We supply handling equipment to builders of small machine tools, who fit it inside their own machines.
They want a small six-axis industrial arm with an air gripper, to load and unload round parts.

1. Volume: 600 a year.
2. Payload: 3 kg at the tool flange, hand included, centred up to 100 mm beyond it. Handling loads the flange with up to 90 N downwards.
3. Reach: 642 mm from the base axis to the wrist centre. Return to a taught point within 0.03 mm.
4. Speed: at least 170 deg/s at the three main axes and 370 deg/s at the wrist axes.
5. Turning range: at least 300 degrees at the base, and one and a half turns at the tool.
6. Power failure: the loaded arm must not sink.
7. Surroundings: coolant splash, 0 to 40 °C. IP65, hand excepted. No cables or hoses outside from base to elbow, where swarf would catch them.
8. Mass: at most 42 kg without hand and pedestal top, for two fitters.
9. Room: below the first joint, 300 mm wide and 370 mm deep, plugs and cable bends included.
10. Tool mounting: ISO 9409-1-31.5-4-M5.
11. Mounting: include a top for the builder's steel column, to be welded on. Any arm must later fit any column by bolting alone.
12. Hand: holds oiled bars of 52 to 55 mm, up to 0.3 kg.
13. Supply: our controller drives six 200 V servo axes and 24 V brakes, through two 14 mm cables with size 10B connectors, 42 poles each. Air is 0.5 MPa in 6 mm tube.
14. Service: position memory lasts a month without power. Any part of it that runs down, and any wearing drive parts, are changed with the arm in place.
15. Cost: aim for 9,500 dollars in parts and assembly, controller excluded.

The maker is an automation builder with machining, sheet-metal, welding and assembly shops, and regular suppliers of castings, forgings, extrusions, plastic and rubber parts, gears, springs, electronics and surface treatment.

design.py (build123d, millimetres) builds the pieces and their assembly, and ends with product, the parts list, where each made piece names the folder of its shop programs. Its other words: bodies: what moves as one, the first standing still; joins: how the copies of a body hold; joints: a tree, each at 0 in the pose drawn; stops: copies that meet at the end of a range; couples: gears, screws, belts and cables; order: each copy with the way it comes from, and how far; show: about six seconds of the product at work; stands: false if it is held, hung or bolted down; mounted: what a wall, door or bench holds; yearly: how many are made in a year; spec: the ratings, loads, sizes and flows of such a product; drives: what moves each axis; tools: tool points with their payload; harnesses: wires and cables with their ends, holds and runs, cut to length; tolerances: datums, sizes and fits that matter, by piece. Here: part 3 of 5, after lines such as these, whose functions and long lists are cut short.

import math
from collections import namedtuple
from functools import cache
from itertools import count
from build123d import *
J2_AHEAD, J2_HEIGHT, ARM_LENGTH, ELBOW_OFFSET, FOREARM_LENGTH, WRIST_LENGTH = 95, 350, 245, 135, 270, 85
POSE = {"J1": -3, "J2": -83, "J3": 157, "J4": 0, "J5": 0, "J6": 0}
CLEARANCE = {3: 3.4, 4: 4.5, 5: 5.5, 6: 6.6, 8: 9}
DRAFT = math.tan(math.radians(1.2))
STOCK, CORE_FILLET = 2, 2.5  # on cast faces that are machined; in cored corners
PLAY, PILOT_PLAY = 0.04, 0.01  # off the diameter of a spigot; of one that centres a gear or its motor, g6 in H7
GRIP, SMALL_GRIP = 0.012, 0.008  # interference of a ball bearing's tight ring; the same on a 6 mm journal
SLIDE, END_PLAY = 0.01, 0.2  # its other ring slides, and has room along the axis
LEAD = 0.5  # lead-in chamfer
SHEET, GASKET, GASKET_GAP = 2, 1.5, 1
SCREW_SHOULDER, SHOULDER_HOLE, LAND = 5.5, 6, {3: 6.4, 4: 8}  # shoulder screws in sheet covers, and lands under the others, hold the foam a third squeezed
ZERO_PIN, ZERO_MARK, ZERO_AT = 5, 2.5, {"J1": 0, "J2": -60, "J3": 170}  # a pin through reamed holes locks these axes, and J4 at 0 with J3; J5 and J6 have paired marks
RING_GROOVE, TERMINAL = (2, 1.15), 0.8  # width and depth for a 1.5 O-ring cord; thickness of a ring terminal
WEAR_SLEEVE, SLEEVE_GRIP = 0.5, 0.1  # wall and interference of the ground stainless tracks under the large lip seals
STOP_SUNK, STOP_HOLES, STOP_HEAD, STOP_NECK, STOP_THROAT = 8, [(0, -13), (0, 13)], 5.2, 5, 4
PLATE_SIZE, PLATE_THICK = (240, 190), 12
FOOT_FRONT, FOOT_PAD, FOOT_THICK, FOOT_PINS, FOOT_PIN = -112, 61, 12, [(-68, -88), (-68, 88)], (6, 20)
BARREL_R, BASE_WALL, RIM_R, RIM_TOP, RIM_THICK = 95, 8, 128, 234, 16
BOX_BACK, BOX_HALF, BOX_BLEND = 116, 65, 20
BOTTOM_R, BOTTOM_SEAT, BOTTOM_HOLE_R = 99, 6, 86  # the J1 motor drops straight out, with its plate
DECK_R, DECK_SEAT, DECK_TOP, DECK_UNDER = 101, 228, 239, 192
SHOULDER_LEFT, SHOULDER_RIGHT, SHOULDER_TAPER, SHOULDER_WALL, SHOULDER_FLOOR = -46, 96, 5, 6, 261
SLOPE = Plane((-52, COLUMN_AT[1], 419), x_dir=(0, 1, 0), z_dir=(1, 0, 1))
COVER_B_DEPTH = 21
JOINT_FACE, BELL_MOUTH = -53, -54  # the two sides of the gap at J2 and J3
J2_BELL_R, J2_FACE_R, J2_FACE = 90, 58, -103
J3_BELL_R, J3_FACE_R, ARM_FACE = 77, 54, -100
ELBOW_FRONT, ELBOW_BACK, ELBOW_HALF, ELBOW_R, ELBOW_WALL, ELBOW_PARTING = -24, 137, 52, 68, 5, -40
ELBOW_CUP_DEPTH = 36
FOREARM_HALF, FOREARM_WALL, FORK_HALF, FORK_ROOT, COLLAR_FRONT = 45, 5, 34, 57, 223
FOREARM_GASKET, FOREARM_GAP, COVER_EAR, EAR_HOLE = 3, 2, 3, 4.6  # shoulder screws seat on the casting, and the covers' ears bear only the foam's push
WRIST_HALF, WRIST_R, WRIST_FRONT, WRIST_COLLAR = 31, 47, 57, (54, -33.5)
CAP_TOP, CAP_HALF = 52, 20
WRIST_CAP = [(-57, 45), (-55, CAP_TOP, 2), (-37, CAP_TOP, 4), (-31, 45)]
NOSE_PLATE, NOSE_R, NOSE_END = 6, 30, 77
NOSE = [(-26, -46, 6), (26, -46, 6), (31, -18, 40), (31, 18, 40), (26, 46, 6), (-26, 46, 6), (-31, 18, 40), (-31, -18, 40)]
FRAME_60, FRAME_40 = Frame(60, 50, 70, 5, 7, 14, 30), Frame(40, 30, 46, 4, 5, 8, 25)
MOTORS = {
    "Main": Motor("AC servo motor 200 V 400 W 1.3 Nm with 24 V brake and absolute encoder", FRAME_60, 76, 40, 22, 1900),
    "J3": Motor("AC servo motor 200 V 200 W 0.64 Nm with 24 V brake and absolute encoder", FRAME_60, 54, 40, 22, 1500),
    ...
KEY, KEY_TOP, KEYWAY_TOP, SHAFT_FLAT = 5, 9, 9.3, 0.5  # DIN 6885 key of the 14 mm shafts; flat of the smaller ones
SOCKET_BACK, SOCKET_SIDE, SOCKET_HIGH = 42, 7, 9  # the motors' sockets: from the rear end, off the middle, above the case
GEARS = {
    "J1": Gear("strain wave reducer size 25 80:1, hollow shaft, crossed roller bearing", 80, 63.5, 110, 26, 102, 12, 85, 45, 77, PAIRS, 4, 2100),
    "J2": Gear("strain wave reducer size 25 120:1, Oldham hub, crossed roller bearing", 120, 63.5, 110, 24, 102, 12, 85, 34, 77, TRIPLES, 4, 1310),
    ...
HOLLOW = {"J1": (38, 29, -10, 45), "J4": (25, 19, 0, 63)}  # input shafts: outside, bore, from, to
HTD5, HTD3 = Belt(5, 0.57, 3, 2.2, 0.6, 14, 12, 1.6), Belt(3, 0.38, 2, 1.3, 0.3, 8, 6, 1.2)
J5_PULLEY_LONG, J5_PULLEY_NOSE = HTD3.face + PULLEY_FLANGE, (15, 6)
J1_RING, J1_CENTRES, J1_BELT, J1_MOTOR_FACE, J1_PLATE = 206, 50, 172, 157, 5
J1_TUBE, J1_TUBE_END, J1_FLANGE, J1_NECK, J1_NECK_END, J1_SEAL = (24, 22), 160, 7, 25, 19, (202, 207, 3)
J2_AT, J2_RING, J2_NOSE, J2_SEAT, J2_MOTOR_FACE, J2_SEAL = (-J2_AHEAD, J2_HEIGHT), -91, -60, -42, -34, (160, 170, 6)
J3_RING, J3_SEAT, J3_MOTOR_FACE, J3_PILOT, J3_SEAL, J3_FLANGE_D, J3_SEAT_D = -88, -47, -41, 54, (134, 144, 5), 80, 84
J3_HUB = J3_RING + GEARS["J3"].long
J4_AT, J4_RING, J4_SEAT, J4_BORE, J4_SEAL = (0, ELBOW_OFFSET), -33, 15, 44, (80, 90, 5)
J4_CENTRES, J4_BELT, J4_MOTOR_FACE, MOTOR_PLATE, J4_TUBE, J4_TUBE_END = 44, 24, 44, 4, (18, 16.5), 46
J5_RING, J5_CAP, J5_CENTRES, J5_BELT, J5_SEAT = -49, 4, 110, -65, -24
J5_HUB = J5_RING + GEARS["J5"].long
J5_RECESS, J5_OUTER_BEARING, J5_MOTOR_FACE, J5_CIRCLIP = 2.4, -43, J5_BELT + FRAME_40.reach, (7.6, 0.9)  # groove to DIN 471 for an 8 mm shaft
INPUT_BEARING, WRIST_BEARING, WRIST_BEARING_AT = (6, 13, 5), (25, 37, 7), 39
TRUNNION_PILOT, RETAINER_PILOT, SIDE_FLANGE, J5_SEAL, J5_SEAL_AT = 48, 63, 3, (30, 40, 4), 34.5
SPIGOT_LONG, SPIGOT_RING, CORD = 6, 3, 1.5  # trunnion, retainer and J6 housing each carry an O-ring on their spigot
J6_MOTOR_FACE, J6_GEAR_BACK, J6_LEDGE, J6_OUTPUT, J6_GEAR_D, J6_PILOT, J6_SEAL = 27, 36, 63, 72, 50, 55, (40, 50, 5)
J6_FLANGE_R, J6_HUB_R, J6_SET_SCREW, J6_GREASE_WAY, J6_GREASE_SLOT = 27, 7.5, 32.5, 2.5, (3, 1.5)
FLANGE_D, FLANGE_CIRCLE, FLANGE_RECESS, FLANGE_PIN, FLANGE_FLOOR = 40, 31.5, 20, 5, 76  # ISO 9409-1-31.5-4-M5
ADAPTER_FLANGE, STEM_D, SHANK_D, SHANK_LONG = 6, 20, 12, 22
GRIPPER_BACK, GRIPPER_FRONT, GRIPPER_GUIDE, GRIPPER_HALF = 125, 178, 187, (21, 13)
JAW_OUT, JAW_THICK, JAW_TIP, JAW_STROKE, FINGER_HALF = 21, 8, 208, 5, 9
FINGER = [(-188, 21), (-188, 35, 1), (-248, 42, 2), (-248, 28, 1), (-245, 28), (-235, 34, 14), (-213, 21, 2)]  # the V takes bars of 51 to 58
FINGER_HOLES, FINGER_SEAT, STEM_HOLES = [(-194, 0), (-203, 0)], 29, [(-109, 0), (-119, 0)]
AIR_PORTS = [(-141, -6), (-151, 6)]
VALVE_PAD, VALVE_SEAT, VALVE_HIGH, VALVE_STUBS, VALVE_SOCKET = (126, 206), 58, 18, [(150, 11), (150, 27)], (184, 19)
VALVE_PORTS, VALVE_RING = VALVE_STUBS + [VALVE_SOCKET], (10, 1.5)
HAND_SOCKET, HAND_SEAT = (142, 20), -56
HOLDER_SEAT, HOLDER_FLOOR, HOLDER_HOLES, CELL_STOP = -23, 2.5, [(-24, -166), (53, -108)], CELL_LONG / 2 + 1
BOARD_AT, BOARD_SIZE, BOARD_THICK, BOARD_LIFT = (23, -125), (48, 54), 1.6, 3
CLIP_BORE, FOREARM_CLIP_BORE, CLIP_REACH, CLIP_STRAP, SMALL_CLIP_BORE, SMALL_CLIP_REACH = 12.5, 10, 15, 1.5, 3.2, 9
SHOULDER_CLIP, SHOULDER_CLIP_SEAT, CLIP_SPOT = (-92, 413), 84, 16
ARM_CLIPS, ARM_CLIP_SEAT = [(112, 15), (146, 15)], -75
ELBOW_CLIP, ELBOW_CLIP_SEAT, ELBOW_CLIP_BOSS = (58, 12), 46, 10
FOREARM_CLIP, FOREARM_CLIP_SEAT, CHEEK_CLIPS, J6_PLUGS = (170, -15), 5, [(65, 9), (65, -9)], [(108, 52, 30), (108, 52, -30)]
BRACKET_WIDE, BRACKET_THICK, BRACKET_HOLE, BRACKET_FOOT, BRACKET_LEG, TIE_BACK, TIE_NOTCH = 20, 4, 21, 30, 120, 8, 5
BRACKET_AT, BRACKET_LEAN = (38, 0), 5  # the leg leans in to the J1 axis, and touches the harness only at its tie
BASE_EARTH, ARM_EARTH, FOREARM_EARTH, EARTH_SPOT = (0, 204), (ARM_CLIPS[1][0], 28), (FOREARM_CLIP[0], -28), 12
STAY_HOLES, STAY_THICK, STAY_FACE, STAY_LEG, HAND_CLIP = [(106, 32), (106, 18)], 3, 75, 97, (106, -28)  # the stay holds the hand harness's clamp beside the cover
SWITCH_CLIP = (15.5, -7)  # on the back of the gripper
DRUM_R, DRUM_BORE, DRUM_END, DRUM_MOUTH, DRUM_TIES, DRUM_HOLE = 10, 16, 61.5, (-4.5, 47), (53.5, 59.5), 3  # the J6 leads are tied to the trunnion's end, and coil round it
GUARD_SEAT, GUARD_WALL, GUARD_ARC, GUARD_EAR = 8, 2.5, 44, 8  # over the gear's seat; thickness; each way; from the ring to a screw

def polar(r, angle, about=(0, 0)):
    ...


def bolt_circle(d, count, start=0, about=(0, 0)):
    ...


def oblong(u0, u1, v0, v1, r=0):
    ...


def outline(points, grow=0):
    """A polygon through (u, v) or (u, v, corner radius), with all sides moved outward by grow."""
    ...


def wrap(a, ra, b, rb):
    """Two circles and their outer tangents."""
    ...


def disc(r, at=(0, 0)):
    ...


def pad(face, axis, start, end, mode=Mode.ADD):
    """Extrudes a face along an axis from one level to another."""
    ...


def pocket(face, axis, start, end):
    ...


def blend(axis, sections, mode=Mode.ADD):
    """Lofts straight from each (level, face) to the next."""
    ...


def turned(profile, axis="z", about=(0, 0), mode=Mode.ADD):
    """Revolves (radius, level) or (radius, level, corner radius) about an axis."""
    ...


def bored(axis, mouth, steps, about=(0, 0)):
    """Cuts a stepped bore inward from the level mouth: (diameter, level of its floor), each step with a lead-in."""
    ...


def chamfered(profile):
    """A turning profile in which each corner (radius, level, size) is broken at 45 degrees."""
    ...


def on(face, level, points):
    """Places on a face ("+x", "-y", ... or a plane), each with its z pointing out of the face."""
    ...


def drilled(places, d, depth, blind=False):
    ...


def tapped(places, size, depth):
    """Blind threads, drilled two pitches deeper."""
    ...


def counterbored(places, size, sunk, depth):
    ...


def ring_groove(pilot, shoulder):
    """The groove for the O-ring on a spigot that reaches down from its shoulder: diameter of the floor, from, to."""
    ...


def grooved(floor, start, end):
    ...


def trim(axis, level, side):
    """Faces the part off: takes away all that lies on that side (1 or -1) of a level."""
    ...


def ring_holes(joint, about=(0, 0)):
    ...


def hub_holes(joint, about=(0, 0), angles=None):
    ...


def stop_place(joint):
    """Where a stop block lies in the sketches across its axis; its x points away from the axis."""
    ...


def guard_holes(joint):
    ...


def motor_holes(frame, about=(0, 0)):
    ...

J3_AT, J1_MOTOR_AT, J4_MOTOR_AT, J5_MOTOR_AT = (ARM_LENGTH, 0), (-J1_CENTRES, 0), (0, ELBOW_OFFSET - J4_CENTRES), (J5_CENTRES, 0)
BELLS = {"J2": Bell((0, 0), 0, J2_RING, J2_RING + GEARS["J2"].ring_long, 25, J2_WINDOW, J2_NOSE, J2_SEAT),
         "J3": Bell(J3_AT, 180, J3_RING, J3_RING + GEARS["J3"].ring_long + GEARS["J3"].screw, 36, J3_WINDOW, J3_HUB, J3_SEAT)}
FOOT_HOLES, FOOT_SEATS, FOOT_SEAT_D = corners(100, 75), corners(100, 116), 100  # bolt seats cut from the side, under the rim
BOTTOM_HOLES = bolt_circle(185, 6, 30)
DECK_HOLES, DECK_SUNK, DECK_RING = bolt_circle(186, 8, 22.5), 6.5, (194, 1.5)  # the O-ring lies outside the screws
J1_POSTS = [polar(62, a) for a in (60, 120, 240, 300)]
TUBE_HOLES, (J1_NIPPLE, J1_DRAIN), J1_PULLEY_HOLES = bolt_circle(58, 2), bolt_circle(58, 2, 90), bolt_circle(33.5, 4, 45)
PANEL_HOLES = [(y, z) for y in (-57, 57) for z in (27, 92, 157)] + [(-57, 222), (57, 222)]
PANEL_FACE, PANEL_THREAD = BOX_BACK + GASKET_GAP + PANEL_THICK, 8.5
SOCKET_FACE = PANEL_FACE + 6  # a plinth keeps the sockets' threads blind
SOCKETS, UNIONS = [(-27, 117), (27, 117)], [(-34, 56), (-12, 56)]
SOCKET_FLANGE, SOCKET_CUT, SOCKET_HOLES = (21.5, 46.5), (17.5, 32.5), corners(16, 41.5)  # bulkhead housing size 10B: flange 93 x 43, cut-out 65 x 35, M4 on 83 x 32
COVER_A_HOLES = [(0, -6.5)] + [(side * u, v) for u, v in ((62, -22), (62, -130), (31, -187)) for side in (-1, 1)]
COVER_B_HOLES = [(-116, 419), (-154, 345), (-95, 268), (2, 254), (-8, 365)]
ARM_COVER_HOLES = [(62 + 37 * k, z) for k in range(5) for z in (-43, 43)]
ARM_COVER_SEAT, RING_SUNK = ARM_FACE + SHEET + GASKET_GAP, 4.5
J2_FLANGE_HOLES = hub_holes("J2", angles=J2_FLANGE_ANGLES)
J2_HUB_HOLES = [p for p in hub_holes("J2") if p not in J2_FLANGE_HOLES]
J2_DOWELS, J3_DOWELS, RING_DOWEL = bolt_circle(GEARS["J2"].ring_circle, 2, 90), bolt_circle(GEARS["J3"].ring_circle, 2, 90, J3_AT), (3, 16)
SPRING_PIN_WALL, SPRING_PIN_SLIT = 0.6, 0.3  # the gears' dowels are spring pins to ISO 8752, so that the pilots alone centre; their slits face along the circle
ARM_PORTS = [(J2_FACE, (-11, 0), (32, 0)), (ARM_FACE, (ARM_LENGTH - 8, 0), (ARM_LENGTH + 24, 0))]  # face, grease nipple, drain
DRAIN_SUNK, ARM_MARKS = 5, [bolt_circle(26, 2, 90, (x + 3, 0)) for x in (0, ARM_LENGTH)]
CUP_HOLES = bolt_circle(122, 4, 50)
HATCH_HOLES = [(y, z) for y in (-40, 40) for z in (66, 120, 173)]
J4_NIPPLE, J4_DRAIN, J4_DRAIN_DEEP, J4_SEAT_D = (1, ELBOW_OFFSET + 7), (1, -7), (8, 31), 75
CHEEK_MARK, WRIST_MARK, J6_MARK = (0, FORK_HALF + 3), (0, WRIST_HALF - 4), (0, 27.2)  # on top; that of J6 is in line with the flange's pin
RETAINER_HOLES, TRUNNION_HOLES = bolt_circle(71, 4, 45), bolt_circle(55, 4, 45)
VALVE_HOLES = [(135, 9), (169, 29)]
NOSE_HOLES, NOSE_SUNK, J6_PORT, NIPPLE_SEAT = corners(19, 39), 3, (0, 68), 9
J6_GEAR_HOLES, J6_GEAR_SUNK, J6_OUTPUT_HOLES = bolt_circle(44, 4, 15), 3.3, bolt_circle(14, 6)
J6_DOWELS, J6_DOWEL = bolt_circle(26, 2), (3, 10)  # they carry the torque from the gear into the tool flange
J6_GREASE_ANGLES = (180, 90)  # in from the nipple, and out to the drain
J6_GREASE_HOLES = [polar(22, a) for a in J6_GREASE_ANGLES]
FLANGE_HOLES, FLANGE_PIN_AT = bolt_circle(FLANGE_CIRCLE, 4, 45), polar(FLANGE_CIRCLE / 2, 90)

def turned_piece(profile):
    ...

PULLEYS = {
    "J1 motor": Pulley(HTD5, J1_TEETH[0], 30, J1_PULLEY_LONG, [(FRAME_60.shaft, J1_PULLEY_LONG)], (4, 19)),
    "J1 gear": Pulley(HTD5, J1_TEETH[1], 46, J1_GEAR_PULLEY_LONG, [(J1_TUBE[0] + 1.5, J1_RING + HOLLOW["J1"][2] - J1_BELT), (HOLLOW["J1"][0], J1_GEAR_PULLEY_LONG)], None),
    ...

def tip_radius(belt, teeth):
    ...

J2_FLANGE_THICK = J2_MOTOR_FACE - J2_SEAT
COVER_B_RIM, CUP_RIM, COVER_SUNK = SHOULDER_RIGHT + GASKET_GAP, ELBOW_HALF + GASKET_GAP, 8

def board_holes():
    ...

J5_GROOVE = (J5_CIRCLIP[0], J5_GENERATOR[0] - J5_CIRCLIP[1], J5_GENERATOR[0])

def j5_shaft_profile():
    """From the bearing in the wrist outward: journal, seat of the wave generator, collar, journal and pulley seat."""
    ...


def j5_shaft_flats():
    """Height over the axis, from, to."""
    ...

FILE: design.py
def make_j5_input_shaft():
    with BuildPart() as part:
        turned(j5_shaft_profile())
        grooved(*J5_GROOVE)
        for high, start, end in j5_shaft_flats():
            pocket(outline(oblong(high, 8, -6, 6)), "z", start, end)
    return part.part


def trunnion_profile():
    fit, journal, shoulder = (TRUNNION_PILOT - PLAY) / 2, (WRIST_BEARING[0] + GRIP) / 2, WRIST_BEARING_AT - WRIST_HALF
    end = shoulder + WRIST_BEARING[2]
    track, step = J5_SEAL[0] / 2, J5_SEAL_AT + J5_SEAL[2] - WRIST_HALF
    bore, drum = DRUM_BORE / 2, DRUM_END - WRIST_HALF
    return chamfered([(bore, -SPIGOT_LONG, 2), (fit, -SPIGOT_LONG, LEAD), (fit, 0), (30.5, 0), (30.5, SIDE_FLANGE, LEAD), (track, SIDE_FLANGE), (track, step, LEAD), (14, step),
                      (14, shoulder), (journal, shoulder), (journal, end, LEAD), (DRUM_R, end), (DRUM_R, drum, LEAD), (bore, drum, LEAD)])


DRUM_HOLES = [(0, level - DRUM_HOLE - WRIST_HALF) for level in DRUM_TIES]

def make_wrist_trunnion():
    with BuildPart() as part:
        turned(trunnion_profile())
        grooved(*ring_groove(TRUNNION_PILOT, 0))
        drilled(on("+z", SIDE_FLANGE, TRUNNION_HOLES), CLEARANCE[3], SIDE_FLANGE)
        edge, floor = DRUM_MOUTH
        pocket(outline(oblong(-DRUM_R - 1, edge, -DRUM_R, DRUM_R)), "z", floor - WRIST_HALF, DRUM_END)
        drilled(on("+y", DRUM_R, DRUM_HOLES), DRUM_HOLE, 2 * DRUM_R)
    return part.part


def retainer_profile():
    """The spigot is loose in the cheek: the bearing centres the retainer before its screws are tightened."""
    fit, seat, start = RETAINER_PILOT / 2 - 0.2, (WRIST_BEARING[1] + SLIDE) / 2, WRIST_BEARING_AT - FOREARM_HALF
    floor = start + WRIST_BEARING[2] + 2 * END_PLAY
    seal, nose = J5_SEAL[1] / 2, J5_SEAL_AT - FOREARM_HALF
    return chamfered([(seat, nose + J5_SEAL[2], 0.3), (seal, nose + J5_SEAL[2]), (seal, nose, LEAD), (seal + 3, nose, LEAD), (seal + 3, -SPIGOT_LONG), (fit, -SPIGOT_LONG, LEAD),
                      (fit, 0), (39, 0), (39, SIDE_FLANGE, LEAD), (seat - 1.5, SIDE_FLANGE, 1), (seat - 1.5, floor), (seat, floor)])


def make_bearing_retainer():
    with BuildPart() as part:
        turned(retainer_profile())
        grooved(*ring_groove(RETAINER_PILOT, 0))
        drilled(on("+z", SIDE_FLANGE, RETAINER_HOLES), CLEARANCE[3], SIDE_FLANGE)
    return part.part


# ---------------------------------------------------------------- Wrist and hand
@cache
def wrist_body():
    with BuildPart() as body:
        front, half = -WRIST_FRONT - STOCK, WRIST_HALF + STOCK
        side = [(front, -WRIST_R), (WRIST_R, -WRIST_R, WRIST_R), (WRIST_R, WRIST_R, WRIST_R), (front, WRIST_R)]
        blend("y", [(-half, outline(side)), (0, outline(side, 0.7)), (half, outline(side))])
        blend("y", [(y, outline(WRIST_CAP, -abs(y) * DRAFT)) for y in (-CAP_HALF, 0, CAP_HALF)])
        blend("y", [(WRIST_COLLAR[1] - STOCK, disc(WRIST_COLLAR[0] / 2 + STOCK)), (-half, disc(WRIST_COLLAR[0] / 2 + 2 * STOCK))])
    return body.part


@cache
def wrist_room():
    with BuildPart() as room:
        pad(outline([(-44, -41, 5), (43, -41, 38), (43, 41, 38), (-44, 41, 5)]), "y", J5_SEAT + 1.5, -J5_SEAT - 1)
        fillet(room.edges().filter_by(Plane.XZ), CORE_FILLET)
        for at in TRUNNION_HOLES:  # bosses keep the threads blind
            pocket(disc(5, at), "y", WRIST_HALF - 9.5, WRIST_HALF)
        pad(disc(J6_PILOT / 2 - STOCK), "x", -WRIST_FRONT - 10, -J6_MOTOR_FACE - 1)
        pad(disc(TRUNNION_PILOT / 2 - STOCK), "y", 0, WRIST_HALF + 10)
    return room.part


WRIST_STEPS = [(GEARS["J5"].hub_d, J5_HUB), (INPUT_BEARING[1] - GRIP, J5_HUB + INPUT_BEARING[2])]
WRIST_PANEL = oblong(-51, -34, -36, 36, 5.5)


def make_wrist_housing():
    with BuildPart() as part:
        add(wrist_body())
        add(wrist_room(), mode=Mode.SUBTRACT)
        trim("x", -WRIST_FRONT, -1)
        for side in (-1, 1):
            pocket((disc(90) - disc(WRIST_COLLAR[0] / 2)).face() if side < 0 else disc(90), "y", side * WRIST_HALF, side * 60)
            pocket(outline(WRIST_PANEL), "y", side * (WRIST_HALF - 1), side * WRIST_HALF)
        trim("y", WRIST_COLLAR[1], -1)
        bored("x", -WRIST_FRONT, [(J6_PILOT, 1 - J6_MOTOR_FACE)])
        bored("y", WRIST_HALF, [(TRUNNION_PILOT, J5_SEAT)])
        bored("y", WRIST_COLLAR[1], WRIST_STEPS)
        drilled(on("-y", J5_HUB, [(0, 0)]), INPUT_BEARING[1] - 2, 8)
        drilled(on("-y", J5_HUB, hub_holes("J5")), CLEARANCE[3], J5_SEAT - J5_HUB)
        tapped(on("+y", WRIST_HALF, TRUNNION_HOLES), 3, 6)
        tapped(on("-x", -WRIST_FRONT, NOSE_HOLES), 4, 9)
        drilled(on("+z", WRIST_R + 1, [WRIST_MARK]), ZERO_MARK, 2.5, blind=True)
    return part.part


def j6_housing_profile():
    """The round features; the plate is milled from the largest."""
    fit, gear, seal, face = (J6_PILOT - PLAY) / 2, J6_GEAR_D / 2, J6_SEAL[1] / 2, WRIST_FRONT + NOSE_PLATE
    return chamfered([(gear, WRIST_FRONT - SPIGOT_LONG, LEAD), (fit, WRIST_FRONT - SPIGOT_LONG, LEAD), (fit, WRIST_FRONT), (54, WRIST_FRONT), (54, face),
                      (NOSE_R, face), (NOSE_R, NOSE_END, 1),
                      (seal, NOSE_END, LEAD), (seal, NOSE_END - J6_SEAL[2]), (21, NOSE_END - J6_SEAL[2]), (21, J6_OUTPUT - 1), (18, J6_OUTPUT - 1), (18, J6_LEDGE), (gear, J6_LEDGE)])


def make_j6_housing():
    """This piece and the three after it lie along z, with z = 0 at the wrist centre."""
    with BuildPart() as part:
        turned(j6_housing_profile())
        grooved(*ring_groove(J6_PILOT, WRIST_FRONT))
        pad(outline(NOSE), "z", 0, 100, Mode.INTERSECT)
        counterbored(on("+z", WRIST_FRONT + NOSE_PLATE, NOSE_HOLES), 4, NOSE_SUNK, NOSE_PLATE)
        drilled(on("-z", J6_LEDGE, J6_GEAR_HOLES), 3, J6_OUTPUT - J6_LEDGE)
        for side, seat in (("-x", 1 - NOSE_R), ("+y", NOSE_R - 1)):  # nipple and drain; each meets a way back through the gear's case
            drilled(on(side, seat + math.copysign(3, seat), [J6_PORT]), NIPPLE_SEAT, 3)
            tapped(on(side, seat, [J6_PORT]), 4, 5.5)
        drilled(on("-z", J6_LEDGE, J6_GREASE_HOLES), J6_GREASE_WAY, 6, blind=True)
        drilled(on("+z", NOSE_END, [J6_MARK]), 2, 1, blind=True)
    return part.part


def j6_flange_profile():
    pilot, fit = FRAME_40.pilot / 2, (38 - PILOT_PLAY) / 2
    return chamfered([(pilot, J6_MOTOR_FACE, LEAD), (J6_FLANGE_R, J6_MOTOR_FACE, LEAD), (J6_FLANGE_R, J6_GEAR_BACK, LEAD), (fit, J6_GEAR_BACK),
                      (fit, J6_GEAR_BACK + 1.5, 0.3), (pilot, J6_GEAR_BACK + 1.5)])


def make_j6_motor_flange():
    with BuildPart() as part:
        turned(j6_flange_profile())
        counterbored(on("-z", J6_MOTOR_FACE, J6_GEAR_HOLES), 3, J6_GEAR_SUNK, J6_GEAR_BACK - J6_MOTOR_FACE)
        drilled(on("-z", J6_MOTOR_FACE, motor_holes(FRAME_40)), 4, J6_GEAR_BACK - J6_MOTOR_FACE)
        drilled(on("+x", J6_FLANGE_R + 1, [(0, J6_SET_SCREW)]), 4, 14)  # the key reaches the wave generator's set screw here; a plug then closes it
        wide, deep = J6_GREASE_SLOT
        for angle, at in zip(J6_GREASE_ANGLES, J6_GREASE_HOLES):
            pocket(wrap(polar(12, angle), wide / 2, at, wide / 2), "z", J6_GEAR_BACK - deep, J6_GEAR_BACK + 2)
    return part.part


def tool_flange_profile():
    fit = (8 - PLAY) / 2
    return chamfered([(0, J6_OUTPUT - 2), (fit, J6_OUTPUT - 2, 0.3), (fit, J6_OUTPUT), (FLANGE_D / 2, J6_OUTPUT, LEAD), (FLANGE_D / 2, WRIST_LENGTH, LEAD),
                      (FLANGE_RECESS / 2, WRIST_LENGTH, LEAD), (FLANGE_RECESS / 2, FLANGE_FLOOR), (0, FLANGE_FLOOR)])


def make_tool_flange():
    with BuildPart() as part:
        turned(tool_flange_profile())
        drilled(on("+z", FLANGE_FLOOR, J6_OUTPUT_HOLES), CLEARANCE[3], FLANGE_FLOOR - J6_OUTPUT)
        drilled(on("-z", J6_OUTPUT, J6_DOWELS), J6_DOWEL[0], 6, blind=True)
        tapped(on("+z", WRIST_LENGTH, FLANGE_HOLES), 5, 8)
        drilled(on("+z", WRIST_LENGTH, [FLANGE_PIN_AT]), FLANGE_PIN, 7, blind=True)
    return part.part


def adapter_profile():
    fit, face, floor = (FLANGE_RECESS - PLAY) / 2, WRIST_LENGTH + ADAPTER_FLANGE, GRIPPER_BACK - SHANK_LONG - 2
    return chamfered([(0, WRIST_LENGTH - 4), (fit, WRIST_LENGTH - 4, LEAD), (fit, WRIST_LENGTH), (FLANGE_D / 2 + 1, WRIST_LENGTH, LEAD), (FLANGE_D / 2 + 1, face, LEAD), (STEM_D / 2, face),
                      (STEM_D / 2, GRIPPER_BACK, LEAD), (SHANK_D / 2, GRIPPER_BACK, LEAD), (SHANK_D / 2, floor), (0, floor)])


def make_hand_adapter():
    with BuildPart() as part:
        turned(adapter_profile())
        drilled(on("-z", WRIST_LENGTH, FLANGE_HOLES), CLEARANCE[5], ADAPTER_FLANGE)
        drilled(on("-z", WRIST_LENGTH, [FLANGE_PIN_AT]), FLANGE_PIN + 0.1, ADAPTER_FLANGE)
        drilled(on("-x", -STEM_D / 2, [(0, -x) for x, _ in STEM_HOLES]), 4, STEM_D / 2)
    return part.part


def make_finger():
    with BuildPart() as part:
        pad(outline(FINGER), "z", -FINGER_HALF, FINGER_HALF)
        counterbored(on("+y", 45, FINGER_HOLES), 4, 45 - FINGER_SEAT, 45 - JAW_OUT)
    return part.part


# ---------------------------------------------------------------- Bought parts
def hexagon(across_flats):
    return outline(bolt_circle(across_flats / math.cos(math.pi / 6), 6))


@cache
def make_screw(standard):
    kind, size = standard.split()
    d, long = (float(v) for v in size.lstrip("M").split("x"))
    shank = [(0, -long), (0.38 * d, -long), (d / 2, 0.12 * d - long), (d / 2, 0)]
    head, high, key = {"ISO4762": {3: (5.5, 3, 2.5), 4: (7, 4, 3), 5: (8.5, 5, 4), 6: (10, 6, 5), 8: (13, 8, 6)}, "ISO4017": {5: (5, 3.5, 8)}, "ISO7380": {3: (5.7, 1.65, 2)},
                       "ISO4026": {3: (0, 0, 1.5), 4: (0, 0, 2)}, "TAPPING": {2.2: (4.2, 1.8, 1.5)}}[kind][d]
    dome = [(head / 2, 0), (head / 2, 0.2 * high), (0.38 * head, 0.7 * high), (0.22 * head, high)]
    top = {"ISO4762": [(head / 2, 0), (head / 2, 0.9 * high), (0.45 * head, high)], "ISO4017": [(head / 2, high)], "ISO4026": []}.get(kind, dome)
    with BuildPart() as part:
        turned(shank + top + [(0, high)])
        if kind == "ISO4017":
            pad(hexagon(key), "z", 0, high)
        else:
            pocket(hexagon(key), "z", high - 0.6 * key, high)
    return part.part


@cache
def make_washer(standard):
    bore, outside, thick = WASHERS[int(standard[-1])]
    return turned_piece(oblong(bore / 2, outside / 2, 0, thick))


WASHERS = {3: (3.2, 7, 0.5), 4: (4.3, 9, 0.8), 5: (5.3, 10, 1), 8: (8.4, 16, 1.6)}


def make_shoulder_screw(size, thread, shoulder, long, head, key):
    with BuildPart() as part:
        tip, r, high = -long - thread, size / 2, 0.6 * size
        turned([(0, tip), (r - 0.5, tip), (r, tip + 0.5), (r, -long), (shoulder / 2, -long), (shoulder / 2, 0), (head / 2, 0), (head / 2, 0.25 * high),
                (0.39 * head, 0.7 * high), (0.22 * head, high), (0, high)])
        pocket(hexagon(key), "z", high - 0.6 * key, high)
    return part.part


ON_SHEET, ON_EAR = GASKET_GAP + SHEET, FOREARM_GAP + COVER_EAR
SHOULDER_SCREWS = {"button-head socket shoulder screw M{} x {}, shoulder {} x {}".format(*sizes): sizes for sizes in ((4, 6, SCREW_SHOULDER, ON_SHEET, 8.5, 2.5), (3, 6, 4, ON_EAR, 7, 2))}
SHOULDER_SCREW, EAR_SCREW = SHOULDER_SCREWS
POSTS = {"J1": (5, 8, DECK_UNDER - J1_MOTOR_FACE - J1_PLATE), "J4": (3, 5.5, J4_MOTOR_FACE - MOTOR_PLATE - J4_SEAT)}  # thread, across flats, length


def make_standoff(size, across_flats, long):
    """The stud points to -z."""
    with BuildPart() as part:
        pad(hexagon(across_flats), "z", 0, long)
        turned(chamfered([(0, -2 * size), (size / 2, -2 * size, 0.4), (size / 2, 0), (0, 0)]))
        drilled(on("+z", long, [(0, 0)]), size, 3 * size)
    return part.part


def make_circlip():
    with BuildPart() as part:
        pad(disc(5, (-0.3, 0)), "z", -0.8, 0)
        pocket(disc(J5_CIRCLIP[0] / 2), "z", -1, 0)
        pocket(outline(oblong(0, 6, -0.6, 0.6)), "z", -1, 0)
    return part.part


SLEEVES = {"J1": (J1_SEAL[0], DECK_TOP - RIM_TOP), "J2": (J2_SEAL[0], JOINT_FACE - J2_NOSE), "J3": (J3_SEAL[0], JOINT_FACE - J3_HUB)}


def make_wear_sleeve(joint):
    d, wide = SLEEVES[joint]
    bore = (d - SLEEVE_GRIP) / 2 - WEAR_SLEEVE
    return turned_piece(chamfered([(bore, 0), (d / 2, 0), (d / 2, wide, 0.3), (bore, wide)]))


def make_dowel(d, long):
    return turned_piece(chamfered([(0, 0), (d / 2, 0, 0.3), (d / 2, long, 0.3), (0, long)]))


def make_spring_pin(d, long):
    bore = d / 2 - SPRING_PIN_WALL
    with BuildPart() as part:
        turned(chamfered([(bore, 0), (d / 2, 0, 0.3), (d / 2, long, 0.3), (bore, long)]))
        pocket(outline(oblong(0, d, -SPRING_PIN_SLIT / 2, SPRING_PIN_SLIT / 2)), "z", 0, long)
    return part.part


def make_bearing_ring(sizes, outer):
    bore, outside, wide = sizes
    race = bore / 2 + 0.16 * (outside - bore)
    return turned_piece(oblong(race + 0.05, outside / 2, 0, wide) if outer else oblong(bore / 2, race, 0, wide))


def make_lip_seal(sizes):
    r, out, wide = sizes[0] / 2, sizes[1] / 2, sizes[2]
    return turned_piece([(r + 0.8, 0), (out, 0), (out, wide), (out - 0.9, wide), (out - 0.9, 1.2), (r + 1.4, 1.2), (r + 1, 0.8 * wide), (r - 0.15 - r / 500, 0.65 * wide)])


def make_o_ring(bore, cord):
    with BuildPart() as part:
        Torus((bore + cord) / 2, cord / 2)
    return part.part


def motor_section(frame, grow=0):
    """The case, with a relief along each corner for the driver."""
    half = frame.square / 2 + grow
    notch = frame.circle / 2 / math.sqrt(2) - 0.95 * frame.screw
    quarter = [(half, notch, 1), (notch, notch, 0.9 * frame.screw), (notch, half, 1)]
    return outline([(*polar(v, 90 * k + 90, polar(u, 90 * k)), r) for k in range(4) for u, v, r in quarter])


def motor_long(m):
    return m.winding + m.brake + m.encoder


def motor_sockets(m):
    """The block with the power and the encoder socket, which open to the rear."""
    mouth, half = socket_mouth(m), m.frame.square / 2
    pad(outline(oblong(-12.3, 12.3, half - 0.1, half + SOCKET_HIGH, 1)), "z", mouth, mouth + 14)


def socket_mouth(m):
    return max(SOCKET_BACK - motor_long(m), -m.winding)


def make_motor_stator(name):
    """Flange on z = 0, shaft toward +z."""
    m = MOTORS[name]
    f, half = m.frame, m.frame.square / 2
    with BuildPart() as part:
        pad(outline(oblong(-half, half, -half, half, f.screw)), "z", -f.flange, 0)
        pad(motor_section(f), "z", -m.winding, -f.flange)
        pad(disc((f.pilot - PILOT_PLAY) / 2), "z", 0, 2.5)
        if name != "J6":
            motor_sockets(m)
        drilled(on("+z", 0, motor_holes(f)), CLEARANCE[f.screw], f.flange)
        r, drum = f.shaft / 2 + 0.03, f.square / 4 + 0.5
        turned([(0, 3), (r, 3), (r, -9.95), (drum, -9.95), (drum, 7.95 - m.winding), (r, 7.95 - m.winding), (r, -m.winding), (0, -m.winding)], mode=Mode.SUBTRACT)
    return part.part


def make_motor_rotor(name):
    m = MOTORS[name]
    f, r, drum = m.frame, m.frame.shaft / 2 - 0.01, m.frame.square / 4
    with BuildPart() as part:
        tail = -m.winding - m.brake - 6
        turned(chamfered([(0, tail), (r, tail), (r, 8 - m.winding), (drum, 8 - m.winding), (drum, -10), (r, -10), (r, f.reach, LEAD), (0, f.reach)]))
        if f is FRAME_60:
            pad(outline(oblong(0, KEY_TOP, 0.01 - KEY / 2, KEY / 2 - 0.01)), "z", 7, f.reach - 2)
            drilled(on("+z", f.reach, [(0, 0)]), 5, 10)
        else:
            pocket(outline(oblong(f.shaft / 2 - SHAFT_FLAT, 8, -6, 6)), "z", 3.5, f.reach)
    return part.part


def make_motor_brake(name):
    m = MOTORS[name]
    with BuildPart() as part:
        pad(motor_section(m.frame, -0.3), "z", -m.winding - m.brake, -m.winding)
        drilled(on("+z", -m.winding, [(0, 0)]), m.frame.shaft + 1, m.brake)
    return part.part


def make_motor_encoder(name):
    m = MOTORS[name]
    with BuildPart() as part:
        pad(motor_section(m.frame, -0.6), "z", -motor_long(m), m.encoder - motor_long(m))
        half = m.frame.square / 2
        blend("z", [(z - motor_long(m), outline(oblong(-half, half, -half, half), z - 2.6)) for z in (0, m.encoder)], Mode.INTERSECT)
        drilled(on("+z", m.encoder - motor_long(m), [(0, 0)]), m.frame.shaft + 1, 7)
    return part.part


def gear_levels(joint):
    """Middle of the roller race, inside of the hat's brim, and end of the flexspline."""
    g, cover = GEARS[joint], 5 * (joint in HOLLOW)
    sunk = cover or (joint == "J5")
    return (g.ring_long + 3 + sunk) / 2, 2 + sunk, g.long - 2 - cover


def make_gear_ring(joint):
    """Flexspline and outer bearing ring; the ring's outer face lies on z = 0."""
    g, (race, brim, end) = GEARS[joint], gear_levels(joint)
    cup, hub, out = g.cup / 2, g.hub_d / 2 + 0.03, (g.ring_d - PILOT_PLAY) / 2
    recess = J5_RECESS if joint == "J5" else 1
    start = [(cup - 0.7, brim), (HOLLOW[joint][0] / 2 + 0.03, brim), (HOLLOW[joint][0] / 2 + 0.03, 0)] if joint in HOLLOW else [(cup - 0.7, recess), (g.hub_d / 2, recess), (g.hub_d / 2, 0)]
    with BuildPart() as part:
        turned(chamfered(start + [(out, 0, 0.3), (out, g.ring_long, 0.3), (hub, g.ring_long), (hub, race + 3), (hub + 3, race), (hub, race - 3), (hub, brim), (cup, brim), (cup, end), (cup - 0.7, end)]))
        if joint == "J2":
            drilled(on("-z", 0, ring_holes(joint)), g.screw, 12)
            drilled(on("-z", 0, J2_DOWELS), 3.02, 8)
        else:
            drilled(on("-z", 0, ring_holes(joint)), CLEARANCE[g.screw], g.ring_long)
        if joint == "J3":
            drilled(on("-z", 0, bolt_circle(g.ring_circle, 2, 90)), 3.02, 8)
    return part.part


def make_gear_hub(joint):
    """Circular spline and inner bearing ring."""
    g, (race, brim, end) = GEARS[joint], gear_levels(joint)
    cup, hub = g.cup / 2 + 0.1, (g.hub_d - PILOT_PLAY) / 2
    mouth = HOLLOW[joint][0] / 2 + 0.03 if joint in HOLLOW else J3_PILOT / 2 if joint == "J3" else cup + 0.3
    with BuildPart() as part:
        turned(chamfered([(cup + 0.6, brim + 1), (hub, brim + 1), (hub, race - 3), (hub + 3, race), (hub, race + 3), (hub, g.long, 0.3), (mouth, g.long),
                          (mouth, end + 0.3), (cup, end + 0.3), (cup, end - 9), (cup + 0.6, end - 9)]))
        drilled(on("+z", g.long, hub_holes(joint)), g.screw, 3 * g.screw)
        if joint == "J1":  # the closed units have a grease port and a drain
            drilled(on("+z", g.long, [J1_NIPPLE, J1_DRAIN]), 2.5, g.long - end)
        elif joint == "J4":
            off, level = J4_NIPPLE[1] - ELBOW_OFFSET, J4_NIPPLE[0] - J4_RING
            drilled(on("+x", hub, [(off, level)]) + on("+y", hub, [(-off, level)]), 2.5, hub - 15)
            drilled(on("+z", level, [(16, off), (-off, 16)]), 2, level - end)
    return part.part


def shaft_bore(frame, start, end):
    """The bore of a wave generator, with its keyway or flat."""
    r = frame.shaft / 2
    if frame is FRAME_60:
        pocket(disc(r), "z", start, end)
        pocket(outline(oblong(0, KEYWAY_TOP, -KEY / 2, KEY / 2)), "z", start, end)
    else:
        pocket((disc(r) - outline(oblong(r - SHAFT_FLAT + 0.02, 8, -6, 6))).face(), "z", start, end)


SHAFT_END, HUB_FLOOR = {"J2": J2_MOTOR_FACE - FRAME_60.reach - J2_RING, "J3": J3_MOTOR_FACE - FRAME_60.reach - J3_RING}, 4


def make_wave_generator(joint):
    g, end = GEARS[joint], gear_levels(joint)[2] - 1
    r = g.cup / 2 - 0.75
    with BuildPart() as part:
        turned([(0, end - 8), (r - 6, end - 8), (r - 6, end - 6), (r - 2, end - 6), (r - 2, end - 8), (r, end - 8), (r, end), (0, end)])
        if joint in HOLLOW:
            outside, bore, start, stop = HOLLOW[joint]
            pad(disc(outside / 2 - 0.01), "z", start + 0.5 * (joint == "J4"), stop - 0.5 * (joint == "J1"))
            pocket(disc(bore / 2), "z", start, stop)
            if joint == "J1":
                drilled(on("-z", start, J1_PULLEY_HOLES), 3, 8)
            else:
                pocket(outline(oblong(outside / 2 - SHAFT_FLAT, 20, -8, 8)), "z", stop - 14, stop)
        elif joint == "J5":
            shaft_bore(FRAME_40, 0, g.long)
            pocket(disc(FRAME_40.shaft / 2), "z", 0, end - 7.3)
        else:
            pad(disc(13), "z", SHAFT_END[joint] - HUB_FLOOR, SHAFT_END[joint] + FRAME_60.shaft)
            shaft_bore(FRAME_60, SHAFT_END[joint], SHAFT_END[joint] + FRAME_60.shaft)
            drilled(on("+z", end, [(0, 0)]), CLEARANCE[5], end)
    return part.part


def make_j6_gear_case():
    r, race = (J6_GEAR_D - PILOT_PLAY) / 2, J6_LEDGE - 4
    with BuildPart() as part:
        turned([(19, J6_GEAR_BACK), (r, J6_GEAR_BACK), (r, J6_LEDGE), (16.05, J6_LEDGE), (16.05, race + 2), (18.05, race), (16.05, race - 2), (16.05, race - 3),
                (17.85, race - 3), (17.85, J6_GEAR_BACK + 2), (19, J6_GEAR_BACK + 2)])
        drilled(on("-z", J6_GEAR_BACK, J6_GEAR_HOLES), CLEARANCE[3], J6_LEDGE - J6_GEAR_BACK)
        drilled(on("-z", J6_GEAR_BACK, J6_GREASE_HOLES), J6_GREASE_WAY, J6_LEDGE - J6_GEAR_BACK)
    return part.part


def make_j6_gear_output():
    race, lip = J6_LEDGE - 4, J6_GEAR_BACK + 2.5
    with BuildPart() as part:
        turned([(0, race - 5), (17.05, race - 5), (17.05, lip), (17.75, lip), (17.75, race - 4), (16, race - 4), (16, race - 2), (18, race), (16, race + 2),
                (16, J6_OUTPUT), (4, J6_OUTPUT), (4, J6_OUTPUT - 3), (0, J6_OUTPUT - 3)])
        drilled(on("+z", J6_OUTPUT, J6_OUTPUT_HOLES), 3, 8)
        drilled(on("+z", J6_OUTPUT, J6_DOWELS), J6_DOWEL[0], 6)
    return part.part


def make_j6_wave_generator():
    """Its hub faces the motor, with a set screw on the shaft's flat."""
    with BuildPart() as part:
        hub, start = J6_SET_SCREW - 2.5, J6_GEAR_BACK + 3
        turned([(0, hub), (J6_HUB_R, hub), (J6_HUB_R, start), (17, start), (17, start + 6), (8, start + 6), (8, start + 9), (0, start + 9)])
        pocket(disc(FRAME_40.shaft / 2), "z", hub, start)
        shaft_bore(FRAME_40, start, start + 9)
        drilled(on("+x", J6_HUB_R, [(0, J6_SET_SCREW)]), 3, J6_HUB_R)
    return part.part


def make_belt(belt, teeth, centres):
    """About the gear's pulley, with the motor's toward +x."""
    small, large = (tip_radius(belt, n) for n in teeth)
    with BuildPart() as part:
        pad(wrap((0, 0), large + belt.back, (centres, 0), small + belt.back), "z", 1, 1 + belt.wide)
        pocket(wrap((0, 0), large + 0.02, (centres, 0), small + 0.02), "z", 1, 1 + belt.wide)
    return part.part


def make_grease_nipple(size):
    k = size / 6
    with BuildPart() as part:
        turned([(0.8, -size), (size / 2, -size), (size / 2, 0), (2.2 * k, 0), (2.2 * k, 5 * k), (3 * k, 5.5 * k), (3 * k, 7.5 * k), (1.8 * k, 9 * k), (0.8, 9 * k)])
        pad((hexagon(size + 2) - disc(0.8)).face(), "z", 0, 3 * k)
    return part.part


def make_nipple_cap():
    return turned_piece([(2.95, 3), (6.5, 3), (6.5, 5), (5.5, 5), (5.5, 10.5, 2.5), (0, 10.5), (0, 9.1), (2.95, 9.1)])


def make_cable_clip(bore, reach):
    """The tab lies on z = 0 about its screw; the ring hangs beside it, along y."""
    r = bore / 2 + CLIP_STRAP
    with BuildPart() as part:
        pad(outline([(-4.5, -4.5, 4.5), (reach, -4.5), (reach, 4.5), (-4.5, 4.5, 4.5)]), "z", 0, CLIP_STRAP)
        pad(disc(r, (reach, -bore / 2 - 0.05)), "y", -4.5, 4.5)
        pocket(disc(bore / 2, (reach, -bore / 2 - 0.05)), "y", -5, 5)
        drilled(on("+z", CLIP_STRAP, [(0, 0)]), CLEARANCE[4], CLIP_STRAP)
    return part.part


SOCKET_DEEP, HOOD_HIGH, HOOD_GLAND, HOOD_PEG = 29, 45, (-50, 52), (24, 41)


def make_machine_socket():
    """Bulkhead housing with its insert; the flange lies on z = 0, the long way along y."""
    with BuildPart() as part:
        wide, long = SOCKET_FLANGE
        pad(outline(oblong(-wide, wide, -long, long, 4)), "z", 0, 3)
        pad(outline(oblong(-wide, wide, -36.5, 36.5, 4)), "z", 3, SOCKET_DEEP)
        pad(outline(oblong(-17, 17, -32, 32, 4)), "z", -8, SOCKET_DEEP + 10)
        for side in (-1, 1):  # locking levers
            pad((wrap((14, 12), 7, HOOD_PEG, 5) - disc(2.5, HOOD_PEG)).face(), "x", side * (wide + 0.2), side * (wide + 1.4))
            pad(disc(3, (14, 12)), "x", side * (wide - 1), side * (wide + 3))
        drilled(on("+z", 3, SOCKET_HOLES), CLEARANCE[4], 3)
    return part.part


def make_machine_plug():
    """Hood with side entry."""
    top, wide = SOCKET_DEEP + HOOD_HIGH, SOCKET_FLANGE[0]
    with BuildPart() as part:
        pad(outline([(-36.5, SOCKET_DEEP), (36.5, SOCKET_DEEP), (36.5, top - 6, 5), (10, top, 8), (-36.5, top - 8, 6)]), "x", -wide, wide)
        chamfer(part.edges().group_by(Axis.X)[0] + part.edges().group_by(Axis.X)[-1], 2)
        pocket(outline(oblong(-17, 17, -32, 32, 4)), "z", SOCKET_DEEP, SOCKET_DEEP + 10.5)
        pad(disc(2.45, HOOD_PEG), "x", -wide - 0.7, wide + 0.7)
        turned([(0, -35), (11, -35), (11, -45), (9, HOOD_GLAND[0]), (0, HOOD_GLAND[0])], "y", (0, HOOD_GLAND[1]))
    return part.part


def make_air_union():
    with BuildPart() as part:
        turned([(2, -16), (5, -16), (5, -8), (6, -8), (6, 0), (5.5, 0), (5.5, 13), (2, 13)])
        pad((hexagon(14) - disc(2)).face(), "z", 0, 5)
    return part.part


VALVE_OUTLETS = [(140, VALVE_SEAT + 9), (152, VALVE_SEAT + 9)]


def make_solenoid_valve():
    """In the forearm's frame. Its supply, exhaust and socket reach through the wall."""
    (x0, x1), top = VALVE_PAD, VALVE_SEAT + VALVE_HIGH
    with BuildPart() as part:
        pad(outline(oblong(x0 + 3, x1 - 3, 3, 35, 2)), "z", VALVE_SEAT, top)
        pad(outline([(174, top), (196, top), (196, top + 6, 3), (184, top + 8, 4), (174, top + 8, 3)]), "y", 6, 22)
        for at in VALVE_PORTS:
            pad(disc(VALVE_RING[0] / 2, at), "z", VALVE_SEAT - 14, VALVE_SEAT)
        for at in VALVE_OUTLETS:
            pad(disc(4.5, at), "y", 35, 44)
        drilled(on("+z", top, VALVE_HOLES), CLEARANCE[3], VALVE_HIGH)
    return part.part


def make_hand_socket():
    with BuildPart() as part:
        turned(oblong(0, 6, -11, 9))
        pad(hexagon(15), "z", 0, 2)
    return part.part


def make_hand_plug():
    with BuildPart() as part:
        turned([(6, 2), (8, 2), (8, 21, 5), (0, 21), (0, 9.5), (6, 9.5)])
        turned([(0, 0), (5.5, 0), (5.5, 18), (3.5, 30), (0, 30)], "x", (0, 15.2))
    return part.part


def make_gripper_body():
    """In the wrist's frame, with its rear shank and the guide in which the jaws run."""
    (wide, high), guide = GRIPPER_HALF, -GRIPPER_GUIDE
    with BuildPart() as part:
        pad(outline(oblong(-wide, wide, -high, high, 2)), "x", -GRIPPER_FRONT, -GRIPPER_BACK)
        pad(outline(oblong(-28, 28, -10, 10, 1)), "x", guide, -GRIPPER_FRONT)
        pad((disc((SHANK_D - PLAY) / 2) - outline(oblong(SHANK_D / 2 - 1, 9, -6, 6))).face(), "x", -GRIPPER_BACK, SHANK_LONG - GRIPPER_BACK)
        for side in (-1, 1):
            pocket(jaw_foot(0.04), "y", side * (JAW_OUT - JAW_THICK - 4 - JAW_STROKE), side * (JAW_OUT + 4))
            pocket(wrap((-GRIPPER_FRONT + 4, 0), 2.5, (-GRIPPER_FRONT + 18, 0), 2.5), "y", side * (wide - 3), side * wide)
        drilled(on("-y", -wide, AIR_PORTS), 5, 6)
        drilled(on("+x", -GRIPPER_BACK, [SWITCH_CLIP]), 4, 8)
        pocket(outline(oblong(-2, 2, -high, 4 - high)), "x", -GRIPPER_FRONT + 6, -GRIPPER_BACK)
    return part.part


def jaw_foot(grow=0):
    x = -GRIPPER_GUIDE
    return outline([(x - 0.5, -5), (x + 3, -5), (x + 3, -7.5), (x + 7, -7.5), (x + 7, 7.5), (x + 3, 7.5), (x + 3, 5), (x - 0.5, 5)], grow)


def make_gripper_jaw():
    with BuildPart() as part:
        pad(jaw_foot(), "y", JAW_OUT - JAW_THICK - 4, JAW_OUT + 4)
        pad(outline(oblong(-JAW_TIP, -GRIPPER_GUIDE, -5, 5)), "y", JAW_OUT - JAW_THICK, JAW_OUT)
        drilled(on("+y", JAW_OUT, FINGER_HOLES), 4, JAW_THICK)
    return part.part


def make_speed_controller():
    with BuildPart() as part:
        turned([(0, -4), (2.5, -4), (2.5, 0), (4, 0), (4, 4), (5, 4), (5, 16), (3.5, 16), (3.5, 19), (1.5, 19), (1.5, 21), (3.5, 21), (3.5, 25), (0, 25)])
        pad(disc(4.5, (0, 11)), "x", 0, 18)
    return part.part


def make_jaw_switch():
    with BuildPart() as part:
        pad(outline(oblong(-2, 2, -GRIPPER_HALF[1] - 1, 4 - GRIPPER_HALF[1])), "x", -GRIPPER_BACK - 24, -GRIPPER_BACK)
    return part.part


# ---------------------------------------------------------------- Where the pieces stand
def stand(face, level, at=(0, 0), turn=0):
    return on(face, level, [at])[0] * Rot(0, 0, turn)


BASE = Pos(0, 0, PLATE_THICK)
TURRET = BASE * Rot(0, 0, POSE["J1"])
ARM = TURRET * Pos(-J2_AHEAD, 0, J2_HEIGHT) * Rot(0, -90 - POSE["J2"], 0)
ELBOW = ARM * Pos(ARM_LENGTH, 0, 0) * Rot(0, 180 - POSE["J3"], 0)
FOREARM = ELBOW * Pos(-FOREARM_LENGTH, 0, ELBOW_OFFSET) * Rot(-POSE["J4"], 0, 0)

WRIST = FOREARM * Rot(0, -POSE["J5"], 0)
HAND = WRIST * Rot(-POSE["J6"], 0, 0)
OVER = Rot(180, 0, 0)

J1_GEAR, J1_MOTOR = BASE * stand("+z", J1_RING), BASE * stand("+z", J1_MOTOR_FACE, J1_MOTOR_AT)
J2_GEAR, J2_MOTOR = ARM * stand("+y", J2_RING), TURRET * stand("-y", J2_MOTOR_FACE, J2_AT, 180)
J2_FLANGE = TURRET * stand("+y", J2_SEAT, J2_AT)
J3_GEAR, J3_MOTOR = ELBOW * stand("+y", J3_RING), ELBOW * stand("-y", J3_MOTOR_FACE)
J4_GEAR, J4_MOTOR = ELBOW * stand("+x", J4_RING, J4_AT), ELBOW * stand("-x", J4_MOTOR_FACE, J4_MOTOR_AT, -90)
J5_GEAR, J5_MOTOR = FOREARM * stand("+y", J5_RING), FOREARM * stand("-y", J5_MOTOR_FACE, J5_MOTOR_AT, -90)
J5_SHAFT = FOREARM * stand("-y", J5_HUB, turn=180)
NOSE_AXIS, TOOL_AXIS = WRIST * stand("-x", 0, turn=180), HAND * stand("-x", 0, turn=180)
J6_MOTOR, J6_OUTLET = NOSE_AXIS * Pos(0, 0, J6_MOTOR_FACE), WRIST * stand("+y", FRAME_40.square / 2)
J1_GEAR_PULLEY, J1_MOTOR_PULLEY = BASE * stand("+z", J1_BELT), J1_MOTOR * stand("-z", J1_BELT + HTD5.face - J1_MOTOR_FACE)
J4_GEAR_PULLEY, J4_MOTOR_PULLEY = ELBOW * stand("-x", J4_BELT + HTD3.face, J4_AT), J4_MOTOR * stand("-z", J4_MOTOR_FACE - J4_BELT)
J5_GEAR_PULLEY, J5_MOTOR_PULLEY = FOREARM * stand("-y", J5_BELT + J5_PULLEY_LONG, turn=180), J5_MOTOR * stand("-z", FRAME_40.reach)
HOLDER = TURRET * stand(SLOPE, HOLDER_SEAT)
BOARD = HOLDER * Pos(*BOARD_AT, HOLDER_FLOOR + BOARD_LIFT)
PANEL_SOCKETS = [BASE * p for p in on("+x", SOCKET_FACE, SOCKETS)]
SIDES = [FOREARM * stand("-y", -FOREARM_HALF), FOREARM * stand("+y", FOREARM_HALF)]
HAND_PLUG = FOREARM * stand("-z", HAND_SEAT, HAND_SOCKET, -60)
STAY, HOSE_CLIP = FOREARM * stand("-z", VALVE_SEAT + STAY_THICK, (HAND_CLIP[0], STAY_FACE), 90), FOREARM * stand("-y", STAY_FACE + CLIP_STRAP, HAND_CLIP, 150)
CLIPS = [TURRET * stand("+y", SHOULDER_CLIP_SEAT, SHOULDER_CLIP, 90), *[ARM * stand("+y", ARM_CLIP_SEAT - CLIP_STRAP, at, 90) for at in ARM_CLIPS],
         ELBOW * stand("+y", ELBOW_CLIP_SEAT, ELBOW_CLIP, 180)]
LAST_CLIP = FOREARM * stand("+y", FOREARM_CLIP_SEAT, FOREARM_CLIP, -90)
SMALL_CLIPS = [FOREARM * stand("-y", FOREARM_HALF + CLIP_STRAP, at, math.copysign(90, at[1])) for at in CHEEK_CLIPS]
SMALL_CLIPS += [HAND * stand("-x", CLIP_STRAP - GRIPPER_BACK, SWITCH_CLIP, 90)]
BRACKET = BASE * stand("-z", J1_MOTOR_FACE, BRACKET_AT)
STOPS = {joint: face * stop_place(joint) for joint, face in (("J1", BASE * stand("+z", RIM_TOP)), ("J2", TURRET * stand("-y", J2_NOSE)), ("J3", ELBOW * stand("-y", J3_HUB)))}
SPIGOT_RINGS = {name: (pilot - 2 * CORD, CORD) for name, pilot in (("Trunnion", TRUNNION_PILOT), ("Retainer", RETAINER_PILOT), ("Nose", J6_PILOT))}


def placed(frame, face, level, points):
    return [frame * p for p in on(face, level, points)]


def set_screw(place, name, tip, long):
    return placed(place, "+x", tip + long, [(0, PULLEYS[name].set_screw[1])])


# Each fastener: its standard, the body that carries it, and where its head bears.
# Those of gears, motors, shafts, pulleys and stops are class 12.9 and locked with compound; drains, plugs and nipples have thread sealant
# M3 screws in cast aluminium are tightened to 1.2 N m, about 2.3 kN, two thirds of what their shortest thread bears; the M3 shoulder screws to 0.4 N m, with locking compound
FASTENERS = {
    "Foot washer": ("ISO7089 M8", "base", placed(BASE, "+z", FOOT_THICK, FOOT_HOLES)),
    "Foot bolt": ("ISO4762 M8x25", "base", placed(BASE, "+z", FOOT_THICK + WASHERS[8][2], FOOT_HOLES)),
    "Bottom cover screw": (SHOULDER_SCREW, "base", placed(BASE, "-z", BOTTOM_SEAT - ON_SHEET, BOTTOM_HOLES)),
    "Connector cover screw": ("ISO4762 M4x12", "base", placed(BASE, "+x", PANEL_FACE, PANEL_HOLES)),
    "Socket screw": ("ISO4762 M4x8", "base", [p for socket in PANEL_SOCKETS for p in placed(socket, "+z", 3, SOCKET_HOLES)]),
    "Deck screw": ("ISO4762 M5x12", "base", placed(BASE, "+z", DECK_TOP - DECK_SUNK, DECK_HOLES)),
    **{f"{joint} stop screw": ("ISO4762 M5x12", body, placed(STOPS[joint], "+z", -STOP_HEAD, STOP_HOLES)) for joint, body in zip(STOPS, ("base", "shoulder", "elbow"))},
    "J1 ring screw": ("ISO4762 M4x35", "base", placed(J1_GEAR, "+z", GEARS["J1"].ring_long, ring_holes("J1"))),
    "J1 plate washer": ("ISO7089 M5", "base", placed(BASE, "-z", J1_MOTOR_FACE, J1_POSTS)),
    "J1 plate screw": ("ISO4017 M5x16", "base", placed(BASE, "-z", J1_MOTOR_FACE - WASHERS[5][2], J1_POSTS)),  # a ratchet spanner reaches them through the rear window
    "J1 motor screw": ("ISO4762 M5x12", "base", placed(J1_MOTOR, "-z", -FRAME_60.flange, motor_holes(FRAME_60))),
    "Base bracket screw": ("ISO4762 M4x8", "base", placed(BASE, "-z", J1_MOTOR_FACE - BRACKET_THICK, [BRACKET_AT])),
    "Base earth screw": ("ISO4762 M4x8", "base", placed(BASE, "+x", BOX_BACK + TERMINAL, [BASE_EARTH])),
    "J1 pulley screw": ("ISO4762 M3x30", "J1 input", placed(J1_GEAR_PULLEY, "-z", 0, J1_PULLEY_HOLES)),
    "J1 set screw": ("ISO4026 M4x6", "J1 rotor", set_screw(J1_MOTOR_PULLEY, "J1 motor", KEY_TOP, 6)),
    "J1 hub screw": ("ISO4762 M4x20", "shoulder", placed(TURRET, "+z", SHOULDER_FLOOR, hub_holes("J1"))),
    "Tube flange screw": ("ISO4762 M4x16", "shoulder", placed(TURRET, "+z", SHOULDER_FLOOR + J1_FLANGE, TUBE_HOLES)),
    "J1 drain bolt": ("ISO4762 M6x6", "shoulder", placed(TURRET, "+z", SHOULDER_FLOOR + J1_FLANGE, [J1_DRAIN])),
    "J2 hub screw": ("ISO4762 M4x25", "shoulder", placed(J2_FLANGE, "+z", 0, J2_HUB_HOLES)),
    "J2 flange screw": ("ISO4762 M4x30", "shoulder", placed(J2_FLANGE, "+z", J2_FLANGE_THICK, J2_FLANGE_HOLES)),
    "J2 motor screw": ("ISO4762 M5x14", "shoulder", placed(J2_MOTOR, "-z", -FRAME_60.flange, motor_holes(FRAME_60))),
    "J2 shaft screw": ("ISO4762 M5x12", "J2 rotor", placed(J2_MOTOR, "+z", FRAME_60.reach + HUB_FLOOR, [(0, 0)])),
    "Shoulder clip screw": ("ISO4762 M4x8", "shoulder", placed(TURRET, "+y", SHOULDER_CLIP_SEAT + CLIP_STRAP, [SHOULDER_CLIP])),
    "Holder screw": ("ISO4762 M4x10", "shoulder", placed(HOLDER, "+z", HOLDER_FLOOR, HOLDER_HOLES)),
    "Board screw": ("TAPPING 2.2x6.5", "shoulder", placed(BOARD, "+z", BOARD_THICK, board_holes())),
    "Cover A screw": (SHOULDER_SCREW, "shoulder", placed(TURRET, SLOPE, ON_SHEET, COVER_A_HOLES)),
    "Cover B screw": ("ISO4762 M4x20", "shoulder", placed(TURRET, "+y", COVER_B_RIM + COVER_B_DEPTH - COVER_SUNK, COVER_B_HOLES)),
    "J2 ring screw": ("ISO4762 M4x16", "upper arm", placed(ARM, "-y", J2_FACE + RING_SUNK, ring_holes("J2"))),
    "J3 ring screw": ("ISO4762 M3x25", "upper arm", placed(ARM, "+y", J3_RING + GEARS["J3"].ring_long, ring_holes("J3", J3_AT))),
    "Guard screw": (SHOULDER_SCREW, "upper arm", [p for joint, bell in BELLS.items() for p in placed(ARM, "+y", bell.ring + GUARD_SEAT + ON_SHEET, guard_holes(joint))]),
    "Drain bolt": ("ISO4762 M6x6", "upper arm", [ARM * stand("-y", face + DRAIN_SUNK, at) for face, _, at in ARM_PORTS]),
    "Arm clip screw": ("ISO4762 M4x8", "upper arm", placed(ARM, "-y", ARM_CLIP_SEAT - CLIP_STRAP, ARM_CLIPS)),
    "Arm earth screw": ("ISO4762 M4x8", "upper arm", placed(ARM, "-y", ARM_CLIP_SEAT - TERMINAL, [ARM_EARTH])),
    "Arm cover screw": (SHOULDER_SCREW, "upper arm", placed(ARM, "-y", ARM_FACE, ARM_COVER_HOLES)),
    "J3 hub screw": ("ISO4762 M3x20", "elbow", placed(ELBOW, "+y", J3_SEAT, hub_holes("J3"))),
    "J3 motor screw": ("ISO4762 M5x20", "elbow", placed(J3_MOTOR, "-z", -FRAME_60.flange, motor_holes(FRAME_60))),
    "J3 shaft screw": ("ISO4762 M5x12", "J3 rotor", placed(J3_MOTOR, "+z", FRAME_60.reach + HUB_FLOOR, [(0, 0)])),
    "Elbow clip screw": ("ISO4762 M4x8", "elbow", placed(ELBOW, "+y", ELBOW_CLIP_SEAT + CLIP_STRAP, [ELBOW_CLIP])),
    "Motor cover screw": ("ISO4762 M4x35", "elbow", placed(ELBOW, "+y", CUP_RIM + ELBOW_CUP_DEPTH - COVER_SUNK, CUP_HOLES)),
    "Rear cover screw": (SHOULDER_SCREW, "elbow", placed(ELBOW, "+x", ELBOW_BACK + ON_SHEET, HATCH_HOLES)),
    "J4 hub screw": ("ISO4762 M3x16", "elbow", placed(ELBOW, "+x", J4_SEAT, hub_holes("J4", J4_AT))),
